The provincial horticulture agency equips glasshouse cooperatives, whose pickers now push crates out of the rows by hand.
We are tendering a framework for a radio-controlled, battery-powered flatbed cart that runs on the pipe rails between the rows.

1. Carry 500 kg, evenly spread, on a deck of 1,400 × 700 mm, no higher than 320 mm above the rail.
2. Run both ways on steel pipe 26.9 mm across, with centres 540 ± 4 mm apart, held from below. Cross-ties lie between the rails: only the wheels may reach below the rail's top.
3. The crop leaves 900 mm of width. Spray lines hang 1,400 mm above the rail.
4. Reach 4 km/h fully loaded, and climb 2 in 100.
5. Work on 48 V, as our chargers do, with a motor rated at 500 W. Run two hours of mixed work on a charge. Charging takes place in the closed cart, indoors, to IEC 62485-3.
6. Obey a handset 50 m away (handset and charger are tendered separately). Lost signal, lost power or a stop button on the cart must stop it within 3 m on the level, and hold it on the slope.
7. Place the stop and speed controls in a standing worker's reach, clear of the load. Their support takes a 200 N push at its top, and a 500 N knock from a crate up to 300 mm above the deck.
8. The rails end at a concrete path. One worker must turn the loaded cart there, and push a dead cart out on the level.
9. Work in damp, dripping air at 5 to 40 °C.
10. Weigh at most 110 kg empty.
11. Batteries must be lockable, and reachable under load. Batteries, bearings and seals must be standard items with several suppliers.
12. We expect 400 carts a year, at about 2,400 euros each. Processes and suppliers are the bidder's choice.

# The design

## What the load and the slope ask

I allow 98 kg for the empty cart, so 598 kg rolls. At 2 % rolling resistance, an assumption, that takes 598 × 9.81 × 0.02 = 117 N. The slope adds as much: 235 N.

The front wheels stand 272 mm behind the deck's front edge and the rear ones 1,190 mm. A centred payload then puts about 1,320 N on each rear wheel and 1,610 N on each front wheel, with the cart's own weight.

## Main choices

| Question | Chosen | Rejected, and why |
|---|---|---|
| Drive | One motor, differential axle | Solid axle: turning on concrete scrubs both wheels, 2,640 N × 0.4 × 0.27 m = 285 N m, or 240 N at the front edge. Two wheel motors: two controllers and two brakes, against the price |
| Deck | 2 mm sheet on a tube frame | Flat 4 mm plate: much the same mass, but it sags more than 20 mm between the axles |
| Batteries | Four sealed lead-acid blocks | Lithium: lighter, but the mass limit doesn't need it and the price does not favour it |
| Reduction | Two spur stages | One stage: a 17-tooth pinion in module 1.5 needs a wheel about 507 mm across |

## A track that wanders 4 mm

A groove of 14 mm radius fits the pipe closely. With four such wheels, a gauge error of 4 mm would make them climb. So only the right wheels guide. The left ones are 8 mm wider, with a flat floor of 8 mm in the groove. Grooves 12 mm deep end 1.5 mm above the pipe's middle, clear of its supports.

The front wheels sit in swivel forks, for the concrete path. As the cart runs both ways, a free castor would lead in one direction; a sprung plunger therefore pins each fork straight. The axle stands 28 mm from the kingpin: 1,610 N × 28 mm = 45 N m, or 1.5 kN on each of two ball bearings 31 mm apart.

## Twenty to one under a 210 mm wheel

The rear wheels roll on a groove floor 186 mm across.

- 4 km/h is 114 rpm: the ratio may be at most 24.5 with a 2,800 rpm motor.
- The slope needs 235 N × 0.093 m = 21.9 N m: at 1.7 N m and 94 % efficiency, the ratio must be at least 13.7.

I take 71/17 × 81/17 = 19.9. That gives 4.9 km/h, 32 N m rated and 62 N m peak.

A 4 N m spring-applied brake on the motor's tail becomes 80 N m at the axle, so it sets the strength. Each half shaft takes 40 N m; its 13.9 mm neck sees 76 MPa. The wheels stand 88 mm outside the saddles that carry the frame: 1,320 N × 0.088 m = 116 N m, or 39 MPa in the 40 × 3 mm axle tubes.

The final gear is 124.5 mm across. The gear case's lowest lug clears the rail's top by 11 mm.

## A low deck, and a post for the controls

Each side member, 30 × 30 × 1.5 mm, carries half the payload, 1.75 N on each millimetre, over a span of 890 mm. Without any help from the deck or the overhangs, that is 173 N m and about 118 MPa. Eight cross members leave at most 177 mm of sheet unsupported.

The controls stand on a 50 × 25 × 2 mm mast near the front edge. A 200 N push fore and aft gives 180 N m at its foot, 79 MPa; a 500 N knock 300 mm up gives 150 N m, 66 MPa. A short stay ties the cross member under it to the next one, against twisting. Sideways, two braces spread the push over the deck.

## Batteries that charge in their box

Four 12 V, 12 Ah blocks hold 576 Wh. Loaded out and empty back, the mean pull is 68 N, or 93 W at full speed. With losses and coils I reckon 150 W; 70 % of the charge then lasts 2.7 hours.

The blocks stand in a box under the deck's front edge, behind a drop-down door with two padlockable latches. The open door is a shelf for the blocks. Stopped at 93°, just past level, it would let a latch lever hang about 19 mm below the rail's top. So its hinges stop it at 82°, where the hanging lever stays more than 11 mm above the rail; drawing a 4 kg block up that slope takes about 5 N more. Six 10 mm holes low in the back wall let air in. Six more, close under the frame, let hydrogen out. Each row has 471 mm². At the standard's 28 cm² per m³/h, and 0.05 m³/h per cell and ampere, that serves 24 cells up to a gassing current of 0.14 A.

## Stopping when signal or power is lost

Key and stop button lie in series with the coils of the contactor and the brake, so either one cuts the drive and closes the brake. The receiver sends checked frames down the mast; after 0.2 s without them, both coils drop. A hand lever outside the brake's cover frees a dead cart.

## Materials and processes at 400 a year

| Pieces | Material | Process | What it asks of the shape |
|---|---|---|---|
| Frame, mast, braces | S235 tube | Sawn, welded | Straight cuts and mitres |
| Deck, shelf, battery box, door | S235 sheet, 1.5 to 2.5 mm | Laser-cut; all but the door folded | Relief at folded corners |
| Wheels | Cast iron | Sand-cast, turned | Dished webs, filleted |
| Gear case halves | A356 | Sand-cast, milled | 2° draft; all bearing seats cut from the joint side |
| Spur gears, gearbox shafts | 16MnCr5 | Turned, hobbed, carburised | Room for the hob to run out |
| Differential halves, hubs | Ductile iron | Sand-cast, turned | A core in the differential halves |
| Half shafts | 42CrMo4 | Turned, splined | Diameters that pass the seal |
| Axle flanges, bearing cups | S235 | Turned | Stock for finishing after welding |
| Brake cover | 3003-H14 | Spun | Round, one wall thickness |
| Controller case | 6063-T6 | Extruded | One section throughout |

Sand patterns suit this volume; dies for the gear case would weigh on the price. Motor, brake, bevel gears, bearings, seals, batteries, latches, hinges and switches are bought.

## Cables, assembly and service

The mast cable runs down behind the mast and enters the deck through a grommet. The three axle cables hang in clips under the cross members. The controller's leads all end in keyed plugs on its end plates.

1. Weld and paint the body.
2. Build the gearbox; add tubes, half shafts, hubs, motor and brake.
3. U-bolt the brackets to the axle on the bench, then screw them up from below with eight M8 bolts.
4. Add the rear wheels and the castors.
5. Fit the electrics, then the batteries.

For service the axle comes off by those eight bolts, three plugs and the four cable clips.

## Check against the brief

| Need | Verdict |
|---|---|
| 1. Load, deck | Deck met; 1,400 × 700 mm, 273 mm above the rail. Frame and axle carry the load by calculation, at 118 and 39 MPa against a yield of 235 MPa; the whole cart is to be load-tested |
| 2. Rails, room below | Met; ± 4 mm with the castors set to the axle's gauge, 11 mm clear, also with the battery door open and its latches hanging |
| 3. Width, height | Met; about 750 mm with key and fob, 1,249 mm above the rail |
| 4. Speed, slope | Speed met, 4.9 km/h at rated motor speed. Motor pull met, 342 N against 235 N. Grip on wet rail to be tested: the climb needs a friction of 0.09, or 0.11 empty; if the rail gives less, weight must move to the rear wheels |
| 5. Supply, charge | 48 V and 500 W met; running time and airing with your charger to be tested. We must ask you for its gassing current: above 0.14 A the air holes must grow |
| 6. Radio, stop | Range to be tested. Stop at a friction of 0.1, empty, with 37 % of the weight on the braked wheels: 1.37² / (2 × 0.36) + 0.2 × 1.37 = 2.9 m, before the brake's and the receiver's own delays. So 3 m isn't shown: the controller must cap the speed nearer 4 km/h, and those delays have to be worked out; then to be tested. Hold: 117 N against 264 N of grip at the same friction, to be tested on wet rail |
| 7. Controls | Place met; stop button about 1,200 mm up. The mast sees 79 MPa from the push and 66 MPa from the knock, and yields at 235 MPa; the deck and tubes under its foot are to be tested |
| 8. Turning, pushing | Turning is missed: one worker has to free two plungers, and neither stays out by itself. One sprung hand lever, high on the mast, must draw both by cable for as long as it is held. Its pull, the cables' route and their hold on the plungers have to be worked out. Then to be tested, as is the push |
| 9. Damp | To be tested, at 5 and at 40 °C |
| 10. Mass | Estimated at 98 kg, which leaves 12 kg for the missing hand lever, sensors and bumpers; to be weighed |
| 11. Batteries, spares | Met; two padlockable latches, a door below the load, 6-DZF-12 blocks, bearings and seals in standard sizes |
| 12. Price | Not costed: quotes for 400 carts a year, missing parts included, have to be set against 2,400 euros; lead-acid blocks, one motor, sand castings and welded tube serve it |

Weak spots:

- There is no bumper or track-end switch, so the cart can hit someone in the row. Before release the model needs, besides the changes in rows 6 and 8, a sensor at each end that slows the cart in time for people and halts it before the track's end, and a bumper at each end that opens the stop circuit, the front one clear of the battery door; the price will rise. The sensors' range, against a stop of about 3 m, and a speed low enough for the bumpers' give have to be worked out. The model still lacks all of these: the speed cap, the hand lever with its cables, the sensors and the bumpers.
- The plungers have no rest position, so a fork locks again whenever it passes straight ahead.
- Seam sealer must stay out of the air holes, or hydrogen gathers: plug them while sealing, and check that they are open before the batteries go in.

design.py (build123d, millimetres) builds the pieces and their assembly, and ends with product, the parts list, where each made piece names the folder of its shop programs. Its other words: bodies: what moves as one, the first standing still; joins: how the copies of a body hold; joints: a tree, each at 0 in the pose drawn; stops: copies that meet at the end of a range; couples: gears, screws, belts and cables; rolls: how it runs on the floor; cables: drawn only; order: each copy with the way it comes from, and how far; show: about six seconds of the product at work; along: threaded on before the wire is fixed; carries: the load of its use; yearly: how many are made in a year; spec: the ratings, loads, sizes and flows of such a product; drives: what moves each axis; tools: tool points with their payload. Part 1 of 4:

FILE: design.py
"""Remote-controlled rail flatbed cart: a 1400 x 700 deck on four grooved wheels, driven by a 48 V differential axle."""

import math
from collections import namedtuple
from itertools import pairwise

from build123d import *


Arc = namedtuple("Arc", "r z radius")  # in a turned profile: an arc that ends at r, z; a positive radius turns clockwise
LEAD = 0.5  # lead-in chamfer of seats and shaft ends
EDGE_BREAK, CAST_BREAK, SHEET_BREAK = 0.5, 1, 0.4  # chamfers on edges that a hand meets: turned, cast, and milled on sheet too large to tumble
FIT = 0.04  # play of pilots and journals, taken off the shaft
PRESS = 0.02  # interference of pressed outer rings, dowels and gears
SEAT = 0.01  # interference of the ground seats under turning inner rings: k5
FLOAT = 0.15  # end play behind a bearing, so that no pair is pinched

# Deck and frame. y = 0 is the deck's front edge, z = 0 the wheels' rims.
DECK_W, DECK_L, DECK_Z, DECK_EDGE, DECK_T = 700, 1400, 285, 35, 2
CORNER_RELIEF, CORNER_GAP = 1, 0.3  # of folded trays
TUBE, TUBE_WALL, TUBE_R = 30, 1.5, 3  # frame tube
FRAME_INSET = DECK_T + 0.5
FRAME_W, FRAME_L = DECK_W - 2 * FRAME_INSET, DECK_L - 2 * FRAME_INSET
FRAME_Z = DECK_Z - DECK_T - TUBE  # the frame's underside
CROSS_L = FRAME_W - 2 * TUBE
CLIP_X, CLIP_PILOT = 130, 3.7  # a hole in each cross member vents it and takes a cable clip's screw
DECK_HOLE = (96, 118)
GROMMET_HOLE = 16

# Mast, braces and shelf
MAST_W, MAST_D, MAST_WALL, MAST_R, MAST_Y = 50, 25, 2, 3, 90
BRACE, BRACE_WALL, BRACE_R, BRACE_FOOT, BRACE_ANGLE = 20, 1.5, 2.5, 228, 36
VENT_D, DECK_VENTS = 6, [(k * BRACE_FOOT, MAST_Y - DECK_L / 2) for k in (-1, 0, 1)]  # under the feet of mast and braces, which are welded shut at both ends
BRACE_L = (BRACE_FOOT - MAST_W / 2) / math.sin(math.radians(BRACE_ANGLE))
SHELF_W, SHELF_D, SHELF_EDGE, SHELF_T, SHELF_Z, SHELF_TILT = 250, 180, 12, 2.5, 1188, 12
MAST_L = SHELF_Z - SHELF_T / math.cos(math.radians(SHELF_TILT)) - DECK_Z
TAPE_Z, TIE_ZS = 1078, (808, 628)
MAST_CABLE, LOOM_D, LOOM_BORE, LOOM_BEND = 7, 18, 14, 24

# Receiver box, in the shelf's frame
CASE_W, CASE_D, CASE_H, CASE_LID, CASE_WALL, CASE_R, CASE_Y = 190, 115, 65, 13, 3, 5, 12
CASE_EAR = 20
EAR_HOLES = [(x * (CASE_W + CASE_EAR) / 2, y * 30) for x in (-1, 1) for y in (-1, 1)]
CASE_POSTS = [(x * (CASE_W / 2 - 8), y * (CASE_D / 2 - 8)) for x in (-1, 1) for y in (-1, 1)]
GLAND_AT, GLAND_HOLE = (62, 33), 28
AERIAL_X, AERIAL_Z, AERIAL_L = 72, 10, 60
STOP_Y, KNOB_X, CONTROLS_Z = 23, 5, 28  # the stop button stands out of the left wall, clear of the load and in sight from both ends; the knob is on the rear wall
BOARD_T, BOARD_HOLE = 1.6, 3.2
RECEIVER_W, RECEIVER_D, RECEIVER_AT, RECEIVER_Z = 110, 54, (8, -23), 10
RECEIVER_HOLES = [(x * (RECEIVER_W / 2 - 5), y * (RECEIVER_D / 2 - 5)) for x in (-1, 1) for y in (-1, 1)]
RECEIVER_PLUGS = {"mast": (18, 20), "speed": (-6, 20), "stop": (-28, 20), "aerial": (44, -10)}

# Battery box and door
BOX_W, BOX_BACK, BOX_Z, BOX_T = 405, 205, 70, 1.5
TONGUE_GAP = 0.5  # the side walls reach up between the frame's tubes to the deck; seam sealer closes this gap
AIR_HOLE, AIR_COUNT, AIR_PITCH = 10, 6, 15  # two rows of holes air the box while the batteries are charged, to IEC 62485-3
AIR_ROWS = [(110, 90), (-85, 238)]  # x, z of their first holes in the back wall: in near the floor, out close under the frame
AIR_HOLES = [(x + k * AIR_PITCH, z) for x, z in AIR_ROWS for k in range(AIR_COUNT)]
DOOR_T, DOOR_GAP, DOOR_R = 2, 1, 2
DOOR_H = DECK_Z - DECK_EDGE - DOOR_GAP - BOX_Z
HINGE_X, HINGE_L, HINGE_W, HINGE_T, HINGE_K, HINGE_PIN = 107, 50, 50, 3, 11, 5
HEEL_L, HEEL_T, DOOR_OPEN = 12, 5, 82  # heels on the moving leaf come up under the fixed one, and hold the open door as a shelf, so high that a hanging latch lever clears the rail's top
LATCH_X, HOOK_Z = 93, 253
LATCH_L, LATCH_W, LATCH_T, LATCH_WIRE, LATCH_PIN = 90, 28, 1.5, 2.5, 4
LATCH_REACH, LATCH_PIVOT, LATCH_BAIL, LATCH_CRANK, LATCH_TONGUE = 29.5, 10, 8.4, 8, -28
PLUG_WELD, PLUG_WELD_Z = 6, 210  # each latch's base covers a hole in the door, and is plug-welded through it
DOOR_HOLES = [(x * LATCH_X, PLUG_WELD_Z - BOX_Z - DOOR_H / 2) for x in (-1, 1)]
LATCH_DRAW, LATCH_BOW = 0.2, 6  # the shut latch draws so far, with about 50 N, and twice as far over centre; the bail's bowed legs and the box's floor are its spring
BATTERY_W, BATTERY_L, BATTERY_H, BATTERY_PITCH, BATTERY_Y = 99, 151, 98, 99.5, 6  # 6-DZF-12 block
BATTERY_POLES = [(x * 30, 14) for x in (1, -1)]  # plus, minus
MAT_T, MAT_W = 3, 396
BATTERY_Z = BOX_Z + BOX_T + MAT_T
CUSHION_L, CUSHION_T, CUSHION_GAP = 15, 8, 5.5  # foam under each keeper's lip, squeezed 30 %: about 20 N on a block
CUSHION = [(0, CUSHION_T), (0, CUSHION_T / 2), (0.6 * CUSHION_L, 0), (CUSHION_L, 0), (CUSHION_L, CUSHION_T)]  # its section; the sloping nose leads the block in
STRAP_W, STRAP_T, STRAP_LOOP = 20, 1, 22  # a block is drawn out by its strap's loop, with about 60 N
KEEPER_W, KEEPER_T, KEEPER_LIP, KEEPER_FOOT, KEEPER_H = 60, 3, 45, 40, MAT_T + BATTERY_H + CUSHION_GAP
CONTACTOR_AT, FUSE_AT, BLOCK_AT, FITTING_PITCH = (-150, 212), (150, 212), (55, 230), 64  # x, z on the back wall
SIDE_HOLE = (110, 226)  # y, z: the panel's wires on the right, the charging socket on the left
CLINCH = {4: (5.4, 7.9), 5: (6.4, 8.7)}  # shank and body of the self-clinching nuts

# Switch panel
PANEL_L, PANEL_Y, PANEL_Z, PANEL_T, PANEL_FLANGE = 105, 62, 205, 2, 25
METER_Y, KEY_Y, INSTRUMENT_Z = 96, 144, 228
METER_CUT, SWITCH_HOLE = (45, 26), 22.3

# Motor controller, on the outside of the box's back wall
DRIVER_L, DRIVER_W, DRIVER_Z = 170, 84, 150  # its board
DRIVER_HOLES = [(x * (DRIVER_L / 2 - 5), y * (DRIVER_W / 2 - 4.5)) for x in (-1, 0, 1) for y in (-1, 1)]
SINK_L, SINK_IN, SINK_H, SINK_WALL, SINK_FLOOR, SINK_FOOT = 190, DRIVER_W + 2, 40, 6, 4, 16
SINK_LEDGE, SINK_RIB, SINK_RIB_Y, PAD_T, PAD_GAP = 9, 22, 6, 1.5, 1.2
SINK_FIN, SINK_FIN_T, SINK_FIN_ZS = 5, 2.5, (16, 23, 30)
SINK_HOLES = [(x * 70, y * (SINK_IN / 2 + SINK_WALL + 10)) for x in (-1, 1) for y in (-1, 1)]
LID_HOLES = [(x * 80, y * (SINK_IN + SINK_WALL) / 2) for x in (-1, 0, 1) for y in (-1, 1)]
END_HOLES = [(y * (SINK_IN + SINK_WALL) / 2, z) for y in (-1, 1) for z in (6, 31)]
LID_T, PORT_Z = 2, 23
# Every lead ends in a keyed, sealed plug on an end plate. Threads in the plate and for the plug, the nut's flats, the plug's grip and length:
Connector = namedtuple("Connector", "thread mate flats grip length")
POWER, SIGNAL = Connector(22, 18, 27, 24, 46), Connector(16, 12, 19, 15, 36)  # the small one is IEC 61076-2-101, M12
SOCKET_FACE, SOCKET_BACK, SOCKET_CUPS, SOCKET_NUT, PLUG_REACH = 10, 9, 4, 3, 8
SOCKET_RIM, SOCKET_SEAL, SOCKET_GAP = 2.5, 2, 1.6  # the flat seal between flange and end plate: its width, and its thickness free and squeezed
PORTS = [(POWER, -24), (SIGNAL, 5), (SIGNAL, 29)]  # right: motor, brake, Hall sensors; left: battery, battery box, mast
BACK_GROMMETS = [(-175, DRIVER_Z - y) for _, y in PORTS]  # x, z in the box's back wall
DRIVER_PLUGS = {"box": (-62, 21.5), "mast": (-62, 29.5), "brake": (62, 21.5), "hall": (62, 29.5)}
BATTERY_LUGS = [(-63, -28.5), (-63, -15)]  # plus, minus
BRIDGE_XS, BRIDGE_SPREAD, LUG_Y, LUG_HOLE = (-38, 0, 38), 9, -12, 4.3  # each phase has two transistors and a terminal
PHASE_LUGS = [(x - BRIDGE_SPREAD, LUG_Y) for x in BRIDGE_XS]

# Wheels: grooved for 3/4 inch pipe rail
GAUGE, GROOVE_R, GROOVE_DEPTH = 540, 14, 12  # groove
GAUGE_PLAY = 8  # the right wheels guide; the left ones are so much wider, with a flat floor in the groove, for track 4 off gauge either way
GROOVE_HALF, GROOVE_NECK = (math.sqrt(GROOVE_R**2 - (GROOVE_R - GROOVE_DEPTH + under) ** 2) for under in (0, EDGE_BREAK))  # half its width at the rim, and under the broken lips
FRONT_R, FRONT_W, FRONT_HUB, FRONT_HUB_R, FRONT_RIM_R, FRONT_WEB = 75, 35, 40, 24, 56, 10
REAR_R, REAR_W, REAR_RIM_R, REAR_RECESS_R, REAR_RECESS, REAR_WEB = 105, 44, 85, 87, 4, 10
STUD_CIRCLE, STUDS, PILOT_D = 95, 4, 48

# Bearings and seals: bore, outside, width
B6201, B6202, B6204, B6005 = (12, 32, 10), (15, 35, 11), (20, 47, 14), (25, 47, 12)
AXLE_SEAL, INPUT_SEAL = (20, 35, 7), (15, 30, 7)
CIRCLIP_T, CIRCLIP_GROOVE, CIRCLIP_SLOT = 1.75, 49.5, 1.85  # DIN 472, bore 47

# Castors, from the top of the fork's crown
SWIVEL_Y, TRAIL, CROWN_Z, CROWN_T = 300, 28, 184, 10
FORK_T, FORK_IN, FORK_TOE, FORK_HEEL, FORK_SHOULDER = 5, 48, 19, 26, 24
FORK_DROP = CROWN_Z - FRONT_R
WHEEL_BOLT, KINGPIN_SPIGOT = 12, 16
PAD_W, PAD_L, PAD_THICK, PAD_X, PAD_HOLE = 120, 170, 8, 5, 44
PLATE_W, PLATE_L, PLATE_T, PLATE_PITCH, PLATE_SET = 100, 115, 8, (76, 85), 2  # its slots set the gauge
PLATE_Z = FRAME_Z - PAD_THICK - PLATE_T - CROWN_Z
SWIVEL_D, SWIVEL_SPIGOT, SWIVEL_LOW, SWIVEL_HIGH = 60, 56, 6, 36  # the two bearings stand at LOW and HIGH
LOCK_Z, LOCK_FLAT, LOCK_PIN, LOCK_TRAVEL, LOCK_THREAD = 27, 29, 5, 5, 16  # index plunger M10 x 1: it springs in whenever the fork stands straight
LOCK_SLOT = (LOCK_PIN + 0.1, LOCK_PIN + 3, LOCK_TRAVEL + 1)  # width, height, depth: the pin takes no weight, and may stand 1.5 high or low

# Rear axle, along z from the middle of the differential
AXLE_Y, GEARBOX_TILT, AXLE_TURN = 1190, 12, 6
AXLE_TUBE, AXLE_TUBE_WALL, TUBE_FROM, TUBE_TO = 40, 3, 65, 230
FLANGE_D, FLANGE_T, FLANGE_BORE, FLANGE_SPIGOT, FLANGE_CIRCLE = 84, 8, 28, AXLE_SEAL[1], 66  # it centres in the seal's bore
CUP_D, CUP_FROM, CUP_TO, OUTER_BEARING = 56, 222, 258, 238
HUB_FROM, HUB_TO, HUB_D, HUB_T = OUTER_BEARING + B6204[2], 286, 116, 10
HUB_FACE = GAUGE / 2 + REAR_W / 2 - REAR_RECESS - REAR_WEB
SHAFT_D, SHAFT_END, HUB_KEY_Z = 25, 311, 269
SADDLE_X, SADDLE_W, SADDLE_L, SADDLE_TOP, SADDLE_LOW, SADDLE_T = 182, 70, 80, 44, 8, 4
ACCESS_ANGLES, ACCESS_D = [45 - GEARBOX_TILT, 135 - GEARBOX_TILT], 10  # holes in the saddle, in line with the two upper flange screws
U_ROD, U_PITCH, U_TOP, U_THREAD = 10, 26, 68, 30
U_HOLES = [(x * U_PITCH / 2, y * (AXLE_TUBE + U_ROD) / 2) for x in (-1, 1) for y in (-1, 1)]
BRACKET_L, BRACKET_FOOT, BRACKET_T = 92, 28, 5  # a hat: U-bolted to the axle on the bench, then screwed to its pad from below
BRACKET_H = FRAME_Z - PAD_THICK - REAR_R - SADDLE_TOP
BRACKET_BOLTS = [(x * 22, y * 62) for x in (-1, 1) for y in (-1, 1)]
AXLE_SPAN, AXLE_PAD_WINDOW = 166, (40, 80)  # each pad is welded under two cross members
CROSS_YS = [MAST_Y, SWIVEL_Y - PAD_L / 2, SWIVEL_Y + PAD_L / 2, 545, DECK_L / 2, 900, AXLE_Y - AXLE_SPAN / 2, AXLE_Y + AXLE_SPAN / 2]
STAY_L = CROSS_YS[1] - CROSS_YS[0] - TUBE  # ties the mast's cross member to the next against a push on the mast

# Gearing: module, teeth, from, to. 71/17 x 81/17 = 19.9
Spur = namedtuple("Spur", "module teeth start end")
INPUT_PINION, COUNTER_GEAR = Spur(1.25, 17, 21, 36), Spur(1.25, 71, 22, 35)
COUNTER_PINION, FINAL_GEAR = Spur(1.5, 17, -9, 9), Spur(1.5, 81, -7, 7)
SPLINE = Spur(0.8, 20, 11.5, 31.5)
BACKLASH, SPLINE_PLAY, SPLINE_BORE = 0.08, 0.04, 14.8
COUNTER_X = FINAL_GEAR.module * (FINAL_GEAR.teeth + COUNTER_PINION.teeth) / 2
INPUT_X = COUNTER_X + COUNTER_GEAR.module * (COUNTER_GEAR.teeth + INPUT_PINION.teeth) / 2
FIRST_RATIO, FINAL_RATIO = COUNTER_GEAR.teeth / INPUT_PINION.teeth, FINAL_GEAR.teeth / COUNTER_PINION.teeth
COUNTER_SEAT, COUNTER_HUB, COUNTER_KEY_Z = 17, 16, 25.5
INPUT_END_D, INPUT_END, INPUT_KEY_Z = 12, 86, 74
HUB_KEY, COUNTER_KEY, INPUT_KEY, BRAKE_KEY = (6, 20, 3.5), (5, 12, 3), (4, 16, 2.5), (5, 16, 3)  # DIN 6885 A: width, length, depth in the shaft
KEY_ROOM = 0.3  # over a key's back

# Differential: a stock set of precision-forged straight bevel gears, module 3
SIDE_TEETH, SPIDER_TEETH = 14, 10
BEVEL_PRESSURE, BEVEL_ADDENDUM, BEVEL_DEDENDUM, BEVEL_BACKLASH = 25, 5.5, 7.5, 0.4  # degrees
SIDE_CONE = math.degrees(math.atan2(SIDE_TEETH, SPIDER_TEETH))
SPIDER_CONE = 90 - SIDE_CONE
SPHERE, SIDE_FRONT, SIDE_BACK, SIDE_HUB, SIDE_END, SPIDER_FRONT = 26, 11, 20, 26, 30, 14.5
DIFF_PILOT, DIFF_D, DIFF_FLANGE, DIFF_CIRCLE, DIFF_BOLTS, CROSS_PIN = 64, 88, 6, 76, 6, 10
DIFF_GAP, DIFF_BORE = 0.1, 20  # the halves stop short of each other, so that their screws clamp the final gear
OIL_HOLE, OIL_HOLES = 6, [(0, 22.5), (0, -22.5)]

# Gear case: two castings, each from the joint outward
GASKET_T, CASE_DRAFT, CAST_WALL = 0.5, 2, 5
ROOM_AXLE, ROOM_INPUT, FLOOR, FACE = 66, 40, 38, 62
RIM, RIM_T, BOSS_R, BOSS_H, BOLT_OUT, SPOT_FACE = 10, 8, 8, 16, 11, 2
SEAT_Z = BOSS_H - SPOT_FACE
AXLE_BOSS, SHAFT_BOSS, BLIND_TOP, PLUG_TOP, RIB_T, RIB_TOP = 31, 25, 56, 50, 8, 51
SEAL_Z, SPIGOT_DEPTH, BEARING_RELIEF, TAP_DEPTH = 52, 3, 1.5, 17
MOTOR_CIRCLE, MOTOR_SPIGOT = 125, INPUT_SEAL[1]


def polar(radius, angle, x=0):
    return x + radius * math.cos(math.radians(angle)), radius * math.sin(math.radians(angle))


FLANK = math.degrees(math.acos((ROOM_AXLE - ROOM_INPUT) / INPUT_X))  # where the straight walls leave the round ends
BOLT_LUGS = [(0, ROOM_AXLE, s * a) for a in (FLANK, 118, 159) for s in (1, -1)]  # centre and radius of the wall, angle on it
BOLT_LUGS += [(INPUT_X, ROOM_INPUT, s * a) for a in (FLANK, 32) for s in (1, -1)]
BOLT_LUGS += [(0.45 * INPUT_X, ROOM_AXLE - 0.45 * (ROOM_AXLE - ROOM_INPUT), s * FLANK) for s in (1, -1)]
DOWEL_LUGS = [(0, ROOM_AXLE, 180), (INPUT_X, ROOM_INPUT, 0)]
CASE_BOLTS, DOWELS = ([polar(radius + BOLT_OUT, angle, x) for x, radius, angle in lugs] for lugs in (BOLT_LUGS, DOWEL_LUGS))
DOWEL_D, DOWEL_L, DOWEL_DEPTH = 6, 16, 9
DOWEL_SLOT = 1  # the left half locates on the dowel by the axle; for the far one it has a slot, so much longer than wide, in line with both
TUBE_BOLTS = [polar(FLANGE_CIRCLE / 2, a) for a in range(45, 360, 90)]
MOTOR_EARS = [polar(MOTOR_CIRCLE / 2, a) for a in (0, 120, 240)]
MOTOR_BOLTS = [(INPUT_X + x, y) for x, y in MOTOR_EARS]
# Filler with breather, drain, and level plug. 0.36 l of gear oil stands at the level plug's lip, 15 under the axle:
# the counter gear dips 15 into it, and the differential's oil holes go under at each turn.
OIL_PLUGS, PLUG_RING = [(0, 52), (0, -52), (-52, 0)], 1

# Motor and brake, from the motor's flange face
MOTOR_D, MOTOR_L, MOTOR_FLANGE, MOTOR_TAIL = 104, 92, 8, 14
BRAKE_D, BRAKE_L, BRAKE_FLANGE, BRAKE_DISC, BRAKE_PLATE, BRAKE_AIR = 87, 42.3, 6, 6, 5, 0.3  # drawn released
BRAKE_BOLTS = [polar(36, a) for a in (60, 180, 300)]
BRAKE_KEY_Z = MOTOR_L + BRAKE_FLANGE + 9
COVER_T, COVER_R, COVER_LAP, COVER_HOLE, COVER_HOLE_Z = 1.5, 4, 4, 8, 24
BRAKE_BORE, CAM_FROM, CAM_D, CAM_FLATS, CAM_HOLE = 25, 28, 14, 10, 14.5  # the hand release's cam turns in the brake's bore, its stub through the cover
RELEASE_L, RELEASE_W, RELEASE_T, RELEASE_TURN = 90, 18, 4, 60  # the lever is lifted to free the brake, so that a dead cart can be pushed
RELEASE_Z = BRAKE_L + COVER_T + 5
CAM_END = RELEASE_Z + RELEASE_T - 0.3

# ISO fasteners by thread
PITCH = {3: 0.5, 4: 0.7, 5: 0.8, 6: 1, 8: 1.25, 10: 1.5, 12: 1.75, 16: 2}
CLEAR = {3: 3.4, 4: 4.5, 5: 5.5, 6: 6.6, 8: 9, 10: 11, 12: 12.5}
FLATS = {4: 7, 6: 10, 8: 13, 10: 16, 12: 18, 16: 24}
BOLT_HEAD = {8: 5.3, 10: 6.4, 12: 7.5}
CAP_HEAD = {4: (7, 3), 5: (8.5, 4), 6: (10, 5), 8: (13, 6)}  # diameter, key
PAN_HEAD = {3: (5.6, 2.4), 4: (8, 3.1), 4.8: (9.1, 4)}
LOCK_NUT = {4: (3.2, 5), 6: (5.2, 7), 10: (8.4, 11.4), 12: (10.8, 14.4), 16: (14.8, 19.6)}  # hexagon, over all
WASHER = {6: (6.4, 18, 1.6), 8: (8.4, 16, 1.6), 10: (10.5, 20, 2), 12: (13, 24, 2.5), 16: (17, 30, 3)}

UP, DOWN = (Align.CENTER, Align.CENTER, Align.MIN), (Align.CENTER, Align.CENTER, Align.MAX)


def tip(gear):
    return gear.module * (gear.teeth / 2 + 1)


def on_sphere(radius, z):
    return math.sqrt(radius**2 - z**2), z


def on_cone(radius, angle):
    return polar(radius, angle)[::-1]


def groove_lip(radius, play):
    """The chamfer from the tread into the groove, on the +z side."""
    return (radius, GROOVE_HALF + play / 2 + EDGE_BREAK), (radius - EDGE_BREAK, GROOVE_NECK + play / 2)


def grooved_rim(radius, width, play):
    """A wheel's tread from +z to -z: flange, rail groove, flange. play widens the wheel, and gives the groove a flat floor."""
    edge, floor, (lip, neck) = (width + play) / 2, radius - GROOVE_DEPTH, groove_lip(radius, play)
    flat = [Arc(floor, play / 2, -GROOVE_R), (floor, -play / 2)] if play else []
    return [(radius, edge, 1), lip, neck, *flat, Arc(neck[0], -neck[1], -GROOVE_R), (radius, -lip[1]), (radius, -edge, 1)]


def front_dish(play):
    return [(FRONT_HUB_R, FRONT_HUB / 2, CAST_BREAK), (FRONT_HUB_R + 1, FRONT_WEB / 2), (FRONT_RIM_R - 1, FRONT_WEB / 2), (FRONT_RIM_R, (FRONT_W + play) / 2, CAST_BREAK)]


def front_section(play):
    return [*front_dish(play), *grooved_rim(FRONT_R, FRONT_W, play), *[(r, -z, *lead) for r, z, *lead in front_dish(play)[::-1]], *FRONT_BORE]


def rear_dish(play):
    return [(REAR_RIM_R, -(REAR_W + play) / 2, CAST_BREAK), (REAR_RIM_R - 2, REAR_SEAT + 2), (HUB_D / 2 + 6, REAR_SEAT + 2), (HUB_D / 2 + 3, REAR_SEAT)]


def rear_section(play):
    return [(PILOT_D / 2, REAR_SEAT + REAR_WEB, LEAD), (REAR_RECESS_R - REAR_RECESS / 2, REAR_SEAT + REAR_WEB), (REAR_RECESS_R, (REAR_W + play) / 2, EDGE_BREAK),
            *grooved_rim(REAR_R, REAR_W, play), *rear_dish(play), (PILOT_D / 2, REAR_SEAT, 1)]


# Turned profiles: (radius, z) round the section; a third number is that corner's chamfer.
KINGPIN_NUT = SWIVEL_HIGH + B6204[2]
KINGPIN_END = KINGPIN_NUT + 25
UPPER_SEAT, LOWER_SEAT = ((bearing[0] - FIT / 2) / 2 for bearing in (B6204, B6005))  # the kingpin slides through both bearings
KINGPIN = [(0, KINGPIN_END), (8, KINGPIN_END, 1.5), (8, KINGPIN_NUT - 1), (UPPER_SEAT, KINGPIN_NUT - 1, LEAD), (UPPER_SEAT, SWIVEL_HIGH),
           (LOWER_SEAT, SWIVEL_HIGH, LEAD), (LOWER_SEAT, SWIVEL_LOW), (15.5, SWIVEL_LOW, LEAD), (15.5, 0),
           (KINGPIN_SPIGOT / 2 - 0.15, 0), (KINGPIN_SPIGOT / 2 - 0.15, -CROWN_T - 4, LEAD), (0, -CROWN_T - 4)]
SWIVEL_TOP = PLATE_Z + PLATE_T - 1
SWIVEL_BORE = B6204[1] - PRESS  # both seats, bored after welding
SWIVEL_HOUSING = [(SWIVEL_BORE / 2 + 1, SWIVEL_TOP), (SWIVEL_SPIGOT / 2 - 0.15, SWIVEL_TOP, LEAD), (SWIVEL_SPIGOT / 2 - 0.15, PLATE_Z), (SWIVEL_D / 2, PLATE_Z),
                  (SWIVEL_D / 2, SWIVEL_LOW, LEAD), (SWIVEL_BORE / 2, SWIVEL_LOW, LEAD), (SWIVEL_BORE / 2, SWIVEL_LOW + B6005[2]), (20, SWIVEL_LOW + B6005[2]),
                  (20, SWIVEL_HIGH - FLOAT), (SWIVEL_BORE / 2, SWIVEL_HIGH - FLOAT), (SWIVEL_BORE / 2, KINGPIN_NUT + LEAD, LEAD), (SWIVEL_BORE / 2 + 1, KINGPIN_NUT + LEAD)]
FRONT_SEAT = FRONT_HUB / 2 - B6201[2]
FRONT_POCKET = [(12.5, FRONT_SEAT - FLOAT / 2), ((B6201[1] - PRESS) / 2, FRONT_SEAT - FLOAT / 2), ((B6201[1] - PRESS) / 2, FRONT_HUB / 2, LEAD)]
FRONT_BORE = [*[(r, -z, *lead) for r, z, *lead in FRONT_POCKET[::-1]], *FRONT_POCKET]
REAR_SEAT = HUB_FACE - GAUGE / 2
SPACER_BORE, SPACER_D = 12.2, 18
FORK_SPACER_L = (FORK_IN - FRONT_HUB) / 2
TUBE_FLANGE = [(AXLE_TUBE / 2 + 0.1, FACE + FLANGE_T, LEAD), (FLANGE_D / 2, FACE + FLANGE_T, LEAD), (FLANGE_D / 2, FACE, LEAD), ((FLANGE_SPIGOT - FIT) / 2, FACE),
               ((FLANGE_SPIGOT - FIT) / 2, FACE - SPIGOT_DEPTH + 0.5, LEAD), (FLANGE_BORE / 2, FACE - SPIGOT_DEPTH + 0.5), (FLANGE_BORE / 2, TUBE_FROM), (AXLE_TUBE / 2 + 0.1, TUBE_FROM)]
BEARING_CUP = [(B6204[1] / 2, CUP_TO, LEAD), (CUP_D / 2, CUP_TO, LEAD), (CUP_D / 2, CUP_FROM, LEAD), (AXLE_TUBE / 2 + 0.1, CUP_FROM, LEAD), (AXLE_TUBE / 2 + 0.1, TUBE_TO),
               (17, TUBE_TO), (17, OUTER_BEARING), (B6204[1] / 2, OUTER_BEARING)]
NECK_R = tip(SPLINE) - 2.25 * SPLINE.module - 0.05  # the hob runs out here
HUB_SEAT, AXLE_SEAT, TRACK_FROM, TRACK_TO = B6204[0] - FIT / 2, B6204[0] + SEAT, 51.5, 64
HALF_SHAFT = [(0, SHAFT_END), (8, SHAFT_END, 1.5), (8, HUB_TO - 2), (HUB_SEAT / 2, HUB_TO - 2, LEAD), (HUB_SEAT / 2, HUB_FROM), (AXLE_SEAT / 2, HUB_FROM - 1),
              (AXLE_SEAT / 2, OUTER_BEARING), (SHAFT_D / 2, OUTER_BEARING, LEAD), (SHAFT_D / 2, 69),
              (AXLE_SEAL[0] / 2, TRACK_TO), (AXLE_SEAL[0] / 2, TRACK_FROM), (NECK_R, 43), (NECK_R, SPLINE.end + 4), (tip(SPLINE), SPLINE.end),
              (tip(SPLINE), SPLINE.start, LEAD), (0, SPLINE.start)]
HUB_BORE = B6204[0]
HUB = [(HUB_BORE / 2, HUB_TO, LEAD), (PILOT_D / 2 - FIT, HUB_TO, 1), (PILOT_D / 2 - FIT, HUB_FACE), (HUB_D / 2, HUB_FACE, LEAD), (HUB_D / 2, HUB_FACE - HUB_T, LEAD),
       (20, HUB_FACE - HUB_T), (20, HUB_FROM + 8), (14.2, HUB_FROM + 3), (14.2, HUB_FROM), (HUB_BORE / 2, HUB_FROM, LEAD)]
JOURNAL, JOURNAL_END = B6202[0] + SEAT, FLOOR + B6202[2]
INPUT_SHAFT = [(0, INPUT_END), ((INPUT_END_D - FIT / 2) / 2, INPUT_END, LEAD), ((INPUT_END_D - FIT / 2) / 2, FACE - 1), (JOURNAL / 2, FACE - 1, 1), (JOURNAL / 2, FLOOR), (9, FLOOR),
               (9, INPUT_PINION.end), (tip(INPUT_PINION), INPUT_PINION.end), (tip(INPUT_PINION), INPUT_PINION.start), (9, INPUT_PINION.start),
               (9, -FLOOR), (JOURNAL / 2, -FLOOR), (JOURNAL / 2, -JOURNAL_END, LEAD), (0, -JOURNAL_END)]
COUNTERSHAFT = [(0, JOURNAL_END), (JOURNAL / 2, JOURNAL_END, LEAD), (JOURNAL / 2, COUNTER_GEAR.end - 0.5), ((COUNTER_SEAT + PRESS) / 2, COUNTER_GEAR.end - 0.5, LEAD),
                ((COUNTER_SEAT + PRESS) / 2, COUNTER_HUB), (10.5, COUNTER_HUB), (10.5, COUNTER_PINION.end), (tip(COUNTER_PINION), COUNTER_PINION.end),
                (tip(COUNTER_PINION), COUNTER_PINION.start), (10, COUNTER_PINION.start), (10, -FLOOR), (JOURNAL / 2, -FLOOR), (JOURNAL / 2, -JOURNAL_END, LEAD), (0, -JOURNAL_END)]
COUNTER_BLANK = [(COUNTER_SEAT / 2, COUNTER_GEAR.end, LEAD), (tip(COUNTER_GEAR), COUNTER_GEAR.end, LEAD), (tip(COUNTER_GEAR), COUNTER_GEAR.start, LEAD),
                 (16, COUNTER_GEAR.start), (16, COUNTER_HUB, LEAD), (COUNTER_SEAT / 2, COUNTER_HUB, LEAD)]
FINAL_BLANK = [(DIFF_PILOT / 2, FINAL_GEAR.end, LEAD), (tip(FINAL_GEAR), FINAL_GEAR.end, LEAD), (tip(FINAL_GEAR), FINAL_GEAR.start, LEAD), (DIFF_PILOT / 2, FINAL_GEAR.start, LEAD)]
DIFF_SEAT, DIFF_END, DIFF_SPHERE, DIFF_JOURNAL = FINAL_GEAR.end + DIFF_FLANGE, FLOOR + B6005[2], SPHERE + 0.05, B6005[0] + SEAT
DIFF_HALF = [(DIFF_BORE / 2, DIFF_END), (DIFF_JOURNAL / 2, DIFF_END, LEAD), (DIFF_JOURNAL / 2, FLOOR), (15.5, FLOOR), (15.5, 36), (19, 32), (19, 27), (29, DIFF_SEAT),
             (DIFF_D / 2, DIFF_SEAT, LEAD), (DIFF_D / 2, FINAL_GEAR.end, LEAD), ((DIFF_PILOT - FIT) / 2, FINAL_GEAR.end), ((DIFF_PILOT - FIT) / 2, DIFF_GAP, LEAD), on_sphere(DIFF_SPHERE, DIFF_GAP),
             Arc(*on_sphere(DIFF_SPHERE, SIDE_BACK + 0.05), -DIFF_SPHERE), (SIDE_HUB / 2, SIDE_BACK + 0.05, LEAD), (SIDE_HUB / 2, SIDE_END + 1), (DIFF_BORE / 2, SIDE_END + 1)]
SIDE_HEEL = SPHERE - 0.4
SIDE_BLANK = [(SPLINE_BORE / 2, SIDE_END), (SIDE_HUB / 2 - FIT, SIDE_END, LEAD), (SIDE_HUB / 2 - FIT, SIDE_BACK), on_sphere(SIDE_HEEL, SIDE_BACK),
              Arc(*on_cone(SIDE_HEEL, SIDE_CONE + BEVEL_ADDENDUM), SIDE_HEEL), (SIDE_FRONT * math.tan(math.radians(SIDE_CONE + BEVEL_ADDENDUM)), SIDE_FRONT), (SPLINE_BORE / 2, SIDE_FRONT)]
SPIDER_FLAT, SPIDER_BACK = on_sphere(SPHERE, 8)[::-1]
SPIDER_BLANK = [(CROSS_PIN / 2, SPIDER_BACK), (SPIDER_FLAT, SPIDER_BACK), Arc(*on_cone(SPHERE, SPIDER_CONE + BEVEL_ADDENDUM), SPHERE),
                (SPIDER_FRONT * math.tan(math.radians(SPIDER_CONE + BEVEL_ADDENDUM)), SPIDER_FRONT), (CROSS_PIN / 2, SPIDER_FRONT, 0.3)]
PIN_END = DIFF_PILOT / 2 - 0.5
PIN = [(0, PIN_END), ((CROSS_PIN - FIT) / 2, PIN_END, LEAD), ((CROSS_PIN - FIT) / 2, -PIN_END, LEAD), (0, -PIN_END)]


def ring(bore, outside, length):
    return [(bore / 2, length), (outside / 2, length, 0.3), (outside / 2, 0, 0.3), (bore / 2, 0)]


WHEEL_SPACER, FORK_SPACER = ring(SPACER_BORE, SPACER_D, 2 * FRONT_SEAT), ring(SPACER_BORE, SPACER_D, FORK_SPACER_L)
GEAR_SPACER = ring(B6202[0] + 0.1, 21, FLOOR - COUNTER_GEAR.end)


# ---------------------------------------------------------------- sketches that several pieces share


def corners(profile):
    """A profile with each chamfer written out as two points."""
    points = []
    for k, point in enumerate(profile):
        if isinstance(point, Arc) or len(point) == 2:
            points.append(point)
            continue
        here = Vector(point[:2])
        for other in (profile[k - 1], profile[(k + 1) % len(profile)]):
            cut = here + (Vector(other[:2]) - here).normalized() * point[2]
            points.append((cut.X, cut.Y))
    return points


def half_section(profile, rounded=(), radius=3):
    """The face that is revolved about z; the corners in rounded get a casting's fillet."""
    points = corners(profile)
    with BuildSketch(Plane.XZ) as section:
        with BuildLine():
            for start, end in zip(points, points[1:] + points[:1]):
                RadiusArc(start[:2], end[:2], end.radius) if isinstance(end, Arc) else Line(start[:2], end)
        make_face()
        if rounded:
            fillet([v for v in section.vertices() if any(math.dist((v.X, v.Y), p) < 0.01 for p in rounded)], radius)
    return section.sketch


def strip(plane, thickness, *middle):
    """The section of sheet with square bends, along its middle line; the inner radius is one thickness."""
    points = [Vector(p) for p in middle]
    ways = [Vector(), *[(b - a).normalized() * thickness / 2 for a, b in zip(points, points[1:])], Vector()]
    left = [Vector(0, 0, 1).cross(a + b) for a, b in zip(ways, ways[1:])]
    with BuildSketch(plane) as section:
        with BuildLine():
            Polyline(*[p + n for p, n in zip(points, left)], *[p - n for p, n in zip(points, left)][::-1], close=True)
        make_face()
        for point, before, after in zip(points[1:-1], ways[1:], ways[2:]):
            fillet(section.vertices().sort_by_distance(point + after - before)[0], thickness)
            fillet(section.vertices().sort_by_distance(point - after + before)[0], 2 * thickness)
    return section.sketch


def channel(plane, width, height, thickness):
    """A U of that outside width, its back on the plane's x axis; a negative height hangs down."""
    side, back = (width - thickness) / 2, math.copysign(thickness / 2, height)
    return strip(plane, thickness, (-side, height), (-side, back), (side, back), (side, height))


def box_section(width, depth, wall, radius):
    with BuildSketch() as section:
        RectangleRounded(width, depth, radius)
        RectangleRounded(width - 2 * wall, depth - 2 * wall, radius - wall, mode=Mode.SUBTRACT)
    return section.sketch


def tray(width, length, height, thickness):
    """Sheet with four edges folded; its back lies on z = 0."""
    relief = 2 * thickness + CORNER_RELIEF  # the corners are welded shut afterwards, but drawn open
    wall, middle = abs(height) - relief, (height + math.copysign(relief, height)) / 2
    with BuildPart() as pan:
        for plane, across, along in ((Plane.XZ, width, length), (Plane.YZ, length, width)):
            extrude(channel(plane, across, height, thickness), along / 2 - relief, both=True)
            with BuildSketch(plane):
                with Locations(*[(side * (across - thickness) / 2, middle) for side in (-1, 1)]):
                    Rectangle(thickness, wall)
            extrude(amount=along / 2 - thickness - CORNER_GAP, both=True)
    return pan.part


def spur_flank(gear, play):
    """Radius and half angle of a 20 degree involute tooth, from root to tip; play thins it at the pitch circle."""
    pitch, pressure = gear.module * gear.teeth / 2, math.radians(20)
    base, root = pitch * math.cos(pressure), pitch - 1.25 * gear.module

    def half(r):
        slope = math.acos(min(base / r, 1))
        return math.degrees((math.pi * gear.module / 2 - play) / (2 * pitch) + math.tan(pressure) - pressure - math.tan(slope) + slope)

    form = max(base, root + 0.35 * gear.module)
    foot = half(form) + math.degrees(0.2 * gear.module / root)
    return [(root, foot), *[(r, half(r)) for r in (form, (form + tip(gear)) / 2, tip(gear) + 0.1)]]


def tooth_gaps(gear, play=BACKLASH):
    """What the hob takes away; a tooth stands on +x."""
    step = 360 / gear.teeth
    one, other = ([polar(r, at + way * a) for r, a in spur_flank(gear, play)] for at, way in ((0, 1), (step, -1)))
    with BuildSketch() as gap:
        with BuildLine():
            Polyline(one[1], one[0], other[0], other[1])
            ThreePointArc(one[1:])
            ThreePointArc(other[1:])
            Polyline(one[-1], polar(tip(gear) + gear.module, step / 2), other[-1])
        make_face()
    with BuildSketch(Plane.XY.offset(gear.start)) as gaps:
        with PolarLocations(0, gear.teeth):
            add(gap.sketch)
    return gaps.sketch


def spline_bore():
    """The corners of the broached hole that takes a half shaft's spline."""
    flank = [(SPLINE_BORE / 2 - 0.1, spur_flank(SPLINE, -2 * SPLINE_PLAY)[1][1]), *spur_flank(SPLINE, -2 * SPLINE_PLAY)[1:]]
    tooth = [(r, -a) for r, a in flank] + flank[::-1]
    return [polar(r, a + k * 360 / SPLINE.teeth) for k in range(SPLINE.teeth) for r, a in tooth]


def bevel_flank(teeth, cone):
    """One side of the tooth gap that lies on +x, from root to beyond the tip, at z = 1: a spherical involute."""
    pitch = math.radians(cone)
    base = math.asin(math.sin(pitch) * math.cos(math.radians(BEVEL_PRESSURE)))
    root, top = pitch - math.radians(BEVEL_DEDENDUM), pitch + math.radians(BEVEL_ADDENDUM + 0.5)

    def unwound(angle):
        angle = max(angle, base)
        return math.degrees(math.acos(math.cos(angle) / math.cos(base)) / math.sin(base) - math.acos(math.tan(base) / math.tan(angle)))

    form = max(base, root + math.radians(1))
    angles = [root, *[form + (top - form) * k / 5 for k in range(6)]]
    return [polar(math.tan(a), 90 / teeth + BEVEL_BACKLASH + unwound(a) - unwound(pitch)) for a in angles]


def bevel_gap(teeth, cone, low, high):
    """One tooth gap between two heights; its faces run to the cone's apex."""
    with BuildPart() as gap:
        for z in (low, high):
            side = [(x * z, y * z) for x, y in bevel_flank(teeth, cone)]
            other = [(x, -y) for x, y in side]
            with BuildSketch(Plane.XY.offset(z)):
                with BuildLine():
                    Polyline(side[1], side[0], other[0], other[1])
                    Spline(side[1:])
                    Spline(other[1:])
                    Polyline(side[-1], (1.1 * side[-1][0], 0), other[-1])
                make_face()
        loft(ruled=True)
    return gap.part


def keyseat(key, shaft, z):
    """The floor of a shaft's keyway, on its +x side."""
    # The small corner radii of keyways and shoulders, which hardening wants, aren't drawn
    with BuildSketch(Plane.YZ.offset(shaft / 2 - key[2])) as seat:
        with Locations((0, z)):
            SlotOverall(key[1], key[0], rotation=90)
    return seat.sketch


def keyway_top(key, shaft):
    return shaft / 2 - key[2] + key[0] + KEY_ROOM


def case_outline(more, z=0):
    """The gear case's room, grown by more: two arcs and their tangents."""
    big, small = ROOM_AXLE + more, ROOM_INPUT + more
    with BuildSketch(Plane.XY.offset(z)) as outline:
        with BuildLine():
            rear = ThreePointArc(polar(big, FLANK), (-big, 0), polar(big, -FLANK))
            nose = ThreePointArc(polar(small, FLANK, INPUT_X), (INPUT_X + small, 0), polar(small, -FLANK, INPUT_X))
            Line(rear @ 0, nose @ 0)
            Line(rear @ 1, nose @ 1)
        make_face()
    return outline.sketch


def draft(height):
    return height * math.tan(math.radians(CASE_DRAFT))


# ---------------------------------------------------------------- welded body


def folded_deck():
    with BuildPart() as deck:
        add(tray(DECK_W, DECK_L, -DECK_EDGE, DECK_T))
        with Locations((DECK_HOLE[0], DECK_HOLE[1] - DECK_L / 2)):
            Hole(GROMMET_HOLE / 2, DECK_T)
        with Locations(*DECK_VENTS):
            Hole(VENT_D / 2, DECK_T)
    return deck.part


def make_deck():
    with BuildPart() as deck:
        add(folded_deck())
        chamfer([edge for edge in deck.edges().group_by(Axis.Z)[0] if edge.length > DECK_T + 1], SHEET_BREAK)
    return deck.part


def mitred_member(length):
    """Frame tube along z, its long side at +x."""
    with BuildPart() as member:
        extrude(box_section(TUBE, TUBE, TUBE_WALL, TUBE_R), length / 2, both=True)
        for end in (-1, 1):
            split(bisect_by=Plane((0, 0, end * (length - TUBE) / 2), z_dir=(-1, 0, end)), keep=Keep.BOTTOM)
    return member.part


def make_side_member():
    return mitred_member(FRAME_L)


def make_end_member():
    return mitred_member(FRAME_W)


def make_cross_member():
    with BuildPart() as member:
        extrude(box_section(TUBE, TUBE, TUBE_WALL, TUBE_R), CROSS_L / 2, both=True)
        with Locations(Plane.XZ.offset(TUBE / 2)):
            with Locations((0, CLIP_X)):
                Hole(CLIP_PILOT / 2, 2 * TUBE_WALL)
    return member.part


def make_mast_stay():
    with BuildPart() as stay:
        extrude(box_section(TUBE, TUBE, TUBE_WALL, TUBE_R), STAY_L / 2, both=True)
    return stay.part


def make_mast():
    with BuildPart() as mast:
        extrude(box_section(MAST_W, MAST_D, MAST_WALL, MAST_R), MAST_L + MAST_D)
        split(bisect_by=Plane(Pos(0, 0, MAST_L) * Rot(-SHELF_TILT, 0, 0)), keep=Keep.BOTTOM)
    return mast.part


def make_brace():
    with BuildPart() as brace:
        with Locations((0, 0, -BRACE)):
            add(extrude(box_section(BRACE, BRACE, BRACE_WALL, BRACE_R), BRACE_L + 2 * BRACE, mode=Mode.PRIVATE))
        split(bisect_by=Plane(Rot(0, BRACE_ANGLE, 0)), keep=Keep.TOP)  # foot
        split(bisect_by=Plane(Pos(0, 0, BRACE_L) * Rot(0, BRACE_ANGLE - 90, 0)), keep=Keep.BOTTOM)  # against the mast
    return brace.part


def make_shelf():
    with BuildPart() as shelf:
        add(tray(SHELF_W, SHELF_D, -SHELF_EDGE, SHELF_T))
        with Locations((0, CASE_Y)):
            with Locations(*EAR_HOLES):
                Hole(CLEAR[4] / 2, SHELF_T)
            with Locations(GLAND_AT):
                Hole(GLAND_HOLE / 2, SHELF_T)
    return shelf.part


FITTING_HOLES = [(x + side * FITTING_PITCH / 2, z) for x, z in (CONTACTOR_AT, FUSE_AT, BLOCK_AT) for side in (-1, 1)]
CONTROLLER_HOLES = [(x, DRIVER_Z + y) for x, y in SINK_HOLES]


def folded_box():
    """Floor, two sides and back; the floor's underside lies on z = 0, the back's outside on y = 0."""
    depth = BOX_BACK - DOOR_T
    with BuildPart() as box:
        with Locations((0, -depth)):
            add(tray(BOX_W, 2 * depth, FRAME_Z - BOX_Z, BOX_T))
        split(bisect_by=Plane.XZ.offset(depth), keep=Keep.BOTTOM)
        with BuildSketch(Plane.XY.offset(FRAME_Z - BOX_Z)):
            for front, rear in pairwise([FRAME_INSET + TUBE / 2, *CROSS_YS[:2]]):
                with Locations((0, (front + rear) / 2 - BOX_BACK)):
                    with GridLocations(BOX_W - BOX_T, 0, 2, 1):
                        Rectangle(BOX_T, rear - front - TUBE - 2 * TONGUE_GAP)
        extrude(amount=TUBE - TONGUE_GAP)
        with Locations(Plane.XZ):
            for places, d in ((FITTING_HOLES, CLINCH[4][0]), (CONTROLLER_HOLES, CLINCH[5][0]), (BACK_GROMMETS, GROMMET_HOLE), (AIR_HOLES, AIR_HOLE)):
                with Locations(*[(x, z - BOX_Z) for x, z in places]):
                    Hole(d / 2, 2 * BOX_T)
        with Locations((0, SIDE_HOLE[0] - BOX_BACK, SIDE_HOLE[1] - BOX_Z)):
            Cylinder(GROMMET_HOLE / 2, 2 * BOX_W, rotation=(0, 90, 0), mode=Mode.SUBTRACT)
        with Locations((-BOX_W / 2 + 25, -22), (BOX_W / 2 - 25, -22)):
            Hole(4, 2 * BOX_T)  # drains
    return box.part


def make_battery_box():
    with BuildPart() as box:
        add(folded_box())
        back = box.faces().sort_by(Axis.Y)[-1]
        chamfer([edge for edge in back.edges().filter_by(GeomType.CIRCLE) if math.isclose(edge.radius, AIR_HOLE / 2)], SHEET_BREAK)
    return box.part


def door_blank():
    with BuildPart() as door:
        with BuildSketch():
            RectangleRounded(BOX_W, DOOR_H, DOOR_R)
            with Locations(*DOOR_HOLES):
                Circle(PLUG_WELD / 2, mode=Mode.SUBTRACT)
        extrude(amount=DOOR_T)
    return door.part


def make_door():
    with BuildPart() as door:
        add(door_blank())
        chamfer([edge for face in door.faces().filter_by(Plane.XY) for edge in face.outer_wire().edges()], SHEET_BREAK)
    return door.part


def make_battery_keeper():
    """Stands behind two batteries and reaches over them."""
    with BuildPart() as keeper:
        low, top = KEEPER_T / 2, KEEPER_H + KEEPER_T / 2
        extrude(strip(Plane.YZ, KEEPER_T, (KEEPER_FOOT, low), (0, low), (0, top), (-KEEPER_LIP, top)), KEEPER_W / 2, both=True)
    return keeper.part


def make_battery_cushion():
    with BuildPart() as cushion:
        with BuildSketch(Plane.YZ):
            Polygon(*CUSHION, align=None)
        extrude(amount=KEEPER_W / 2, both=True)
    return cushion.part


def make_battery_mat():
    with BuildPart() as mat:
        with BuildSketch():
            RectangleRounded(MAT_W, BATTERY_L, 5)
        extrude(amount=MAT_T)
    return mat.part


def make_switch_panel():
    """Its face lies on x = 0, its flange's top on z = 0."""
    with BuildPart() as panel:
        extrude(strip(Plane.XZ, PANEL_T, (-PANEL_FLANGE, -PANEL_T / 2), (-PANEL_T / 2, -PANEL_T / 2), (-PANEL_T / 2, PANEL_Z - FRAME_Z)), PANEL_L / 2, both=True)
        with BuildSketch(Plane.YZ):
            with Locations((METER_Y - PANEL_Y - PANEL_L / 2, INSTRUMENT_Z - FRAME_Z)):
                Rectangle(*METER_CUT)
            with Locations((KEY_Y - PANEL_Y - PANEL_L / 2, INSTRUMENT_Z - FRAME_Z)):
                Circle(SWITCH_HOLE / 2)
        extrude(amount=-PANEL_T, mode=Mode.SUBTRACT)
    return panel.part


def make_fork_pad():
    with BuildPart() as pad:
        with BuildSketch():
            with Locations((PAD_X, 0)):
                RectangleRounded(PAD_W, PAD_L, 5)
            Circle(PAD_HOLE / 2, mode=Mode.SUBTRACT)
            with GridLocations(*PLATE_PITCH, 2, 2):
                Circle(8 / 2, mode=Mode.SUBTRACT)  # M8
        extrude(amount=PAD_THICK)
    return pad.part


def make_axle_pad():
    with BuildPart() as pad:
        with BuildSketch():
            RectangleRounded(SADDLE_W, AXLE_SPAN + TUBE / 2, 5)
            RectangleRounded(*AXLE_PAD_WINDOW, 10, mode=Mode.SUBTRACT)
            with Locations(*BRACKET_BOLTS):
                Circle(8 / 2, mode=Mode.SUBTRACT)  # M8
        extrude(amount=PAD_THICK)
    return pad.part


def make_axle_bracket():
    leg, toe, low, high = (BRACKET_L - BRACKET_T) / 2, BRACKET_L / 2 + BRACKET_FOOT, BRACKET_T / 2, BRACKET_H - BRACKET_T / 2
    with BuildPart() as bracket:
        extrude(strip(Plane.YZ, BRACKET_T, (-toe, high), (-leg, high), (-leg, low), (leg, low), (leg, high), (toe, high)), SADDLE_W / 2, both=True)
        with Locations(*U_HOLES):
            Hole(CLEAR[U_ROD] / 2)
        with Locations(*BRACKET_BOLTS):
            Hole(CLEAR[8] / 2)
    return bracket.part


# ---------------------------------------------------------------- castors


def make_fork_crown():
    with BuildPart() as crown:
        with BuildSketch():
            with Locations((0, FORK_HEEL)):
                Rectangle(FORK_IN, FORK_HEEL + TRAIL + FORK_TOE, align=(Align.CENTER, Align.MAX))
            Circle(KINGPIN_SPIGOT / 2, mode=Mode.SUBTRACT)
        extrude(amount=-CROWN_T)
    return crown.part

def make_fork_leg():
    """The swivel axis runs along y; the wheel's bolt lies TRAIL beside it."""
    with BuildPart() as leg:
        with BuildSketch():
            with BuildLine():
                toe = CenterArc((-TRAIL, -FORK_DROP), FORK_TOE, 180, 160)
                Polyline(toe @ 1, (FORK_HEEL, -FORK_SHOULDER), (FORK_HEEL, 0), (-TRAIL - FORK_TOE, 0), toe @ 0)
            make_face()
            with Locations((-TRAIL, -FORK_DROP)):
                Circle(CLEAR[WHEEL_BOLT] / 2, mode=Mode.SUBTRACT)
        extrude(amount=FORK_T)
    return leg.part


def make_kingpin():
    with BuildPart() as pin:
        revolve(half_section(KINGPIN), Axis.Z)
        extrude(keyseat(LOCK_SLOT, B6005[0], LOCK_Z), LOCK_SLOT[2], mode=Mode.SUBTRACT)  # for the plunger that pins the fork straight
    return pin.part


def make_swivel_housing():
    with BuildPart() as housing:
        revolve(half_section(SWIVEL_HOUSING), Axis.Z)
        with Locations(Location((0, SWIVEL_D / 2, LOCK_Z), (-90, 0, 0))):
            CounterBoreHole(10 / 2, 8, SWIVEL_D / 2 - LOCK_FLAT, SWIVEL_D / 4)  # M10 x 1, spot-faced
    return housing.part


def make_swivel_plate():
    with BuildPart() as plate:
        with BuildSketch():
            RectangleRounded(PLATE_W, PLATE_L, 10)
            Circle(SWIVEL_SPIGOT / 2, mode=Mode.SUBTRACT)
            with GridLocations(*PLATE_PITCH, 2, 2):
                SlotCenterToCenter(2 * PLATE_SET, CLEAR[8], mode=Mode.SUBTRACT)
        extrude(amount=PLATE_T)
    return plate.part


def front_wheel(play):
    with BuildPart() as wheel:
        revolve(half_section(front_section(play), [(r, side * z) for r, z in front_dish(play)[1:3] for side in (-1, 1)], 5), Axis.Z)
    return wheel.part


def make_front_wheel():
    return front_wheel(0)


def make_wide_front_wheel():
    return front_wheel(GAUGE_PLAY)


def make_wheel_spacer():
    with BuildPart() as spacer:
        revolve(half_section(WHEEL_SPACER), Axis.Z)
    return spacer.part


def make_fork_spacer():
    with BuildPart() as spacer:
        revolve(half_section(FORK_SPACER), Axis.Z)
    return spacer.part


# ---------------------------------------------------------------- rear axle


def rear_wheel(play):
    with BuildPart() as wheel:
        revolve(half_section(rear_section(play), rear_dish(play)[1:3], 5), Axis.Z)
        with PolarLocations(STUD_CIRCLE / 2, STUDS, 45):
            Hole(CLEAR[10] / 2)
    return wheel.part


def make_rear_wheel():
    return rear_wheel(0)


def make_wide_rear_wheel():
    return rear_wheel(GAUGE_PLAY)


def make_hub():
    with BuildPart() as hub:
        revolve(half_section(HUB), Axis.Z)
        with Locations((0, 0, HUB_FROM)):
            Box(keyway_top(HUB_KEY, B6204[0]), HUB_KEY[0], HUB_TO - HUB_FROM, align=(Align.MIN, Align.CENTER, Align.MIN), mode=Mode.SUBTRACT)
        with Locations((0, 0, HUB_FACE)):
            with PolarLocations(STUD_CIRCLE / 2, STUDS, 45):
                Hole(10 / 2, HUB_T)  # M10
    return hub.part


def make_half_shaft():
    with BuildPart() as shaft:
        revolve(half_section(HALF_SHAFT), Axis.Z)
        extrude(tooth_gaps(SPLINE, SPLINE_PLAY), SPLINE.end - SPLINE.start + 4, mode=Mode.SUBTRACT)
        extrude(keyseat(HUB_KEY, B6204[0], HUB_KEY_Z), HUB_KEY[0], mode=Mode.SUBTRACT)
    return shaft.part


def make_axle_tube():
    with BuildPart() as tube:
        with BuildSketch(Plane.XY.offset(TUBE_FROM)):
            Circle(AXLE_TUBE / 2)
            Circle(AXLE_TUBE / 2 - AXLE_TUBE_WALL, mode=Mode.SUBTRACT)
        extrude(amount=TUBE_TO - TUBE_FROM)
    return tube.part


def make_tube_flange():
    with BuildPart() as flange:
        revolve(half_section(TUBE_FLANGE), Axis.Z)
        with Locations(*[(x, y, FACE + FLANGE_T) for x, y in TUBE_BOLTS]):
            Hole(CLEAR[8] / 2, FLANGE_T)
    return flange.part


def make_bearing_cup():
    with BuildPart() as cup:
        revolve(half_section(BEARING_CUP), Axis.Z)
        with Locations((0, 0, HUB_FROM)):
            Cylinder(CIRCLIP_GROOVE / 2, CIRCLIP_SLOT, align=UP, mode=Mode.SUBTRACT)
    return cup.part


def make_saddle():
    """Its back lies on z = 0; the axle tube runs along x in the cradles of its two flanges."""
    with BuildPart() as saddle:
        extrude(channel(Plane.XZ, SADDLE_W, SADDLE_LOW - SADDLE_TOP, SADDLE_T), SADDLE_L / 2, both=True)
        with Locations((0, 0, -SADDLE_TOP)):
            Cylinder(AXLE_TUBE / 2, 2 * SADDLE_W, rotation=(0, 90, 0), mode=Mode.SUBTRACT)
            with Locations(*[(0, *polar(FLANGE_CIRCLE / 2, angle)) for angle in ACCESS_ANGLES]):
                Cylinder(ACCESS_D / 2, 2 * SADDLE_W, rotation=(0, 90, 0), mode=Mode.SUBTRACT)
        with Locations(*U_HOLES):
            Hole(CLEAR[U_ROD] / 2, SADDLE_T)
    return saddle.part


def make_u_bolt():
    leg = (AXLE_TUBE + U_ROD) / 2
    with BuildPart() as bolt:
        with BuildLine(Plane.YZ) as path:
            Line((-leg, U_TOP), (-leg, 0))
            CenterArc((0, 0), leg, 180, 180)
            Line((leg, 0), (leg, U_TOP))
        with BuildSketch(Plane((0, -leg, U_TOP))):
            Circle(U_ROD / 2)
        sweep(path=path.line)
        chamfer(bolt.edges().group_by(Axis.Z)[-1], 1)
    return bolt.part


# ---------------------------------------------------------------- gearbox


def case_room(low):
    with BuildPart() as room:
        loft([case_outline(-draft(z), z) for z in (low, FLOOR)], ruled=True)
        fillet(room.edges().group_by(Axis.Z)[-1], 3)
    return room.part


def case_casting(motor_side, stock=0):
    """The outside of a gear case half as it is cast, with stock on the faces that are milled."""
    # The pattern has wax fillets at the feet of its bosses, lugs and rim, which aren't drawn
    joint, top = GASKET_T / 2 - stock, FLOOR + CAST_WALL
    bosses = [((0, 0), AXLE_BOSS, FACE + stock), *[(at, BOSS_R + 1, FACE + stock) for at in TUBE_BOLTS], ((COUNTER_X, 0), SHAFT_BOSS, BLIND_TOP)]
    bosses += [((INPUT_X, 0), SHAFT_BOSS, FACE + stock)] if motor_side else [((INPUT_X, 0), SHAFT_BOSS, BLIND_TOP), *[(at, BOSS_R + 1, PLUG_TOP + SPOT_FACE) for at in OIL_PLUGS]]
    with BuildSketch(Plane.YZ) as rib:  # it ties the bosses together
        Polygon(*[(side * (RIB_T / 2 - draft(z)), z) for side, z in ((-1, joint), (1, joint), (1, RIB_TOP), (-1, RIB_TOP))], align=None)
    with BuildPart() as half:
        loft([case_outline(CAST_WALL - draft(z), z) for z in (joint, top)], ruled=True)
        fillet(half.edges().group_by(Axis.Z)[-1], 6)
        loft([case_outline(RIM - draft(z), z) for z in (joint, RIM_T)], ruled=True)
        for (x, y), radius, height in bosses:
            with Locations((x, y, FLOOR)):
                Cone(radius + draft(height - stock * (height > FACE) - FLOOR), radius - draft(stock * (height > FACE)), height - FLOOR, align=UP)
        with BuildSketch(Plane.XY.offset(joint)):
            with Locations(*[Location(polar(radius + BOLT_OUT / 2, angle, x), angle) for x, radius, angle in BOLT_LUGS + DOWEL_LUGS]):
                SlotCenterToCenter(BOLT_OUT, 2 * (BOSS_R - draft(joint)))
        extrude(amount=BOSS_H - joint, taper=CASE_DRAFT)
        extrude(rib.sketch, INPUT_X)
        fillet([edge for face in half.faces() if face.bounding_box().max.Z > top + 1 for edge in face.edges().filter_by(Plane.XY).filter_by_position(Axis.Z, top - 0.01, top + 0.01)], 2)
        if motor_side:
            extrude(rib.sketch, MOTOR_BOLTS[0][0])
            with Locations(*[(x, y, joint) for x, y in MOTOR_BOLTS]):
                Cone(BOSS_R + 1.5 - draft(joint), BOSS_R + 1.5 - draft(FACE + stock), FACE + stock - joint, align=UP)
    return half.part
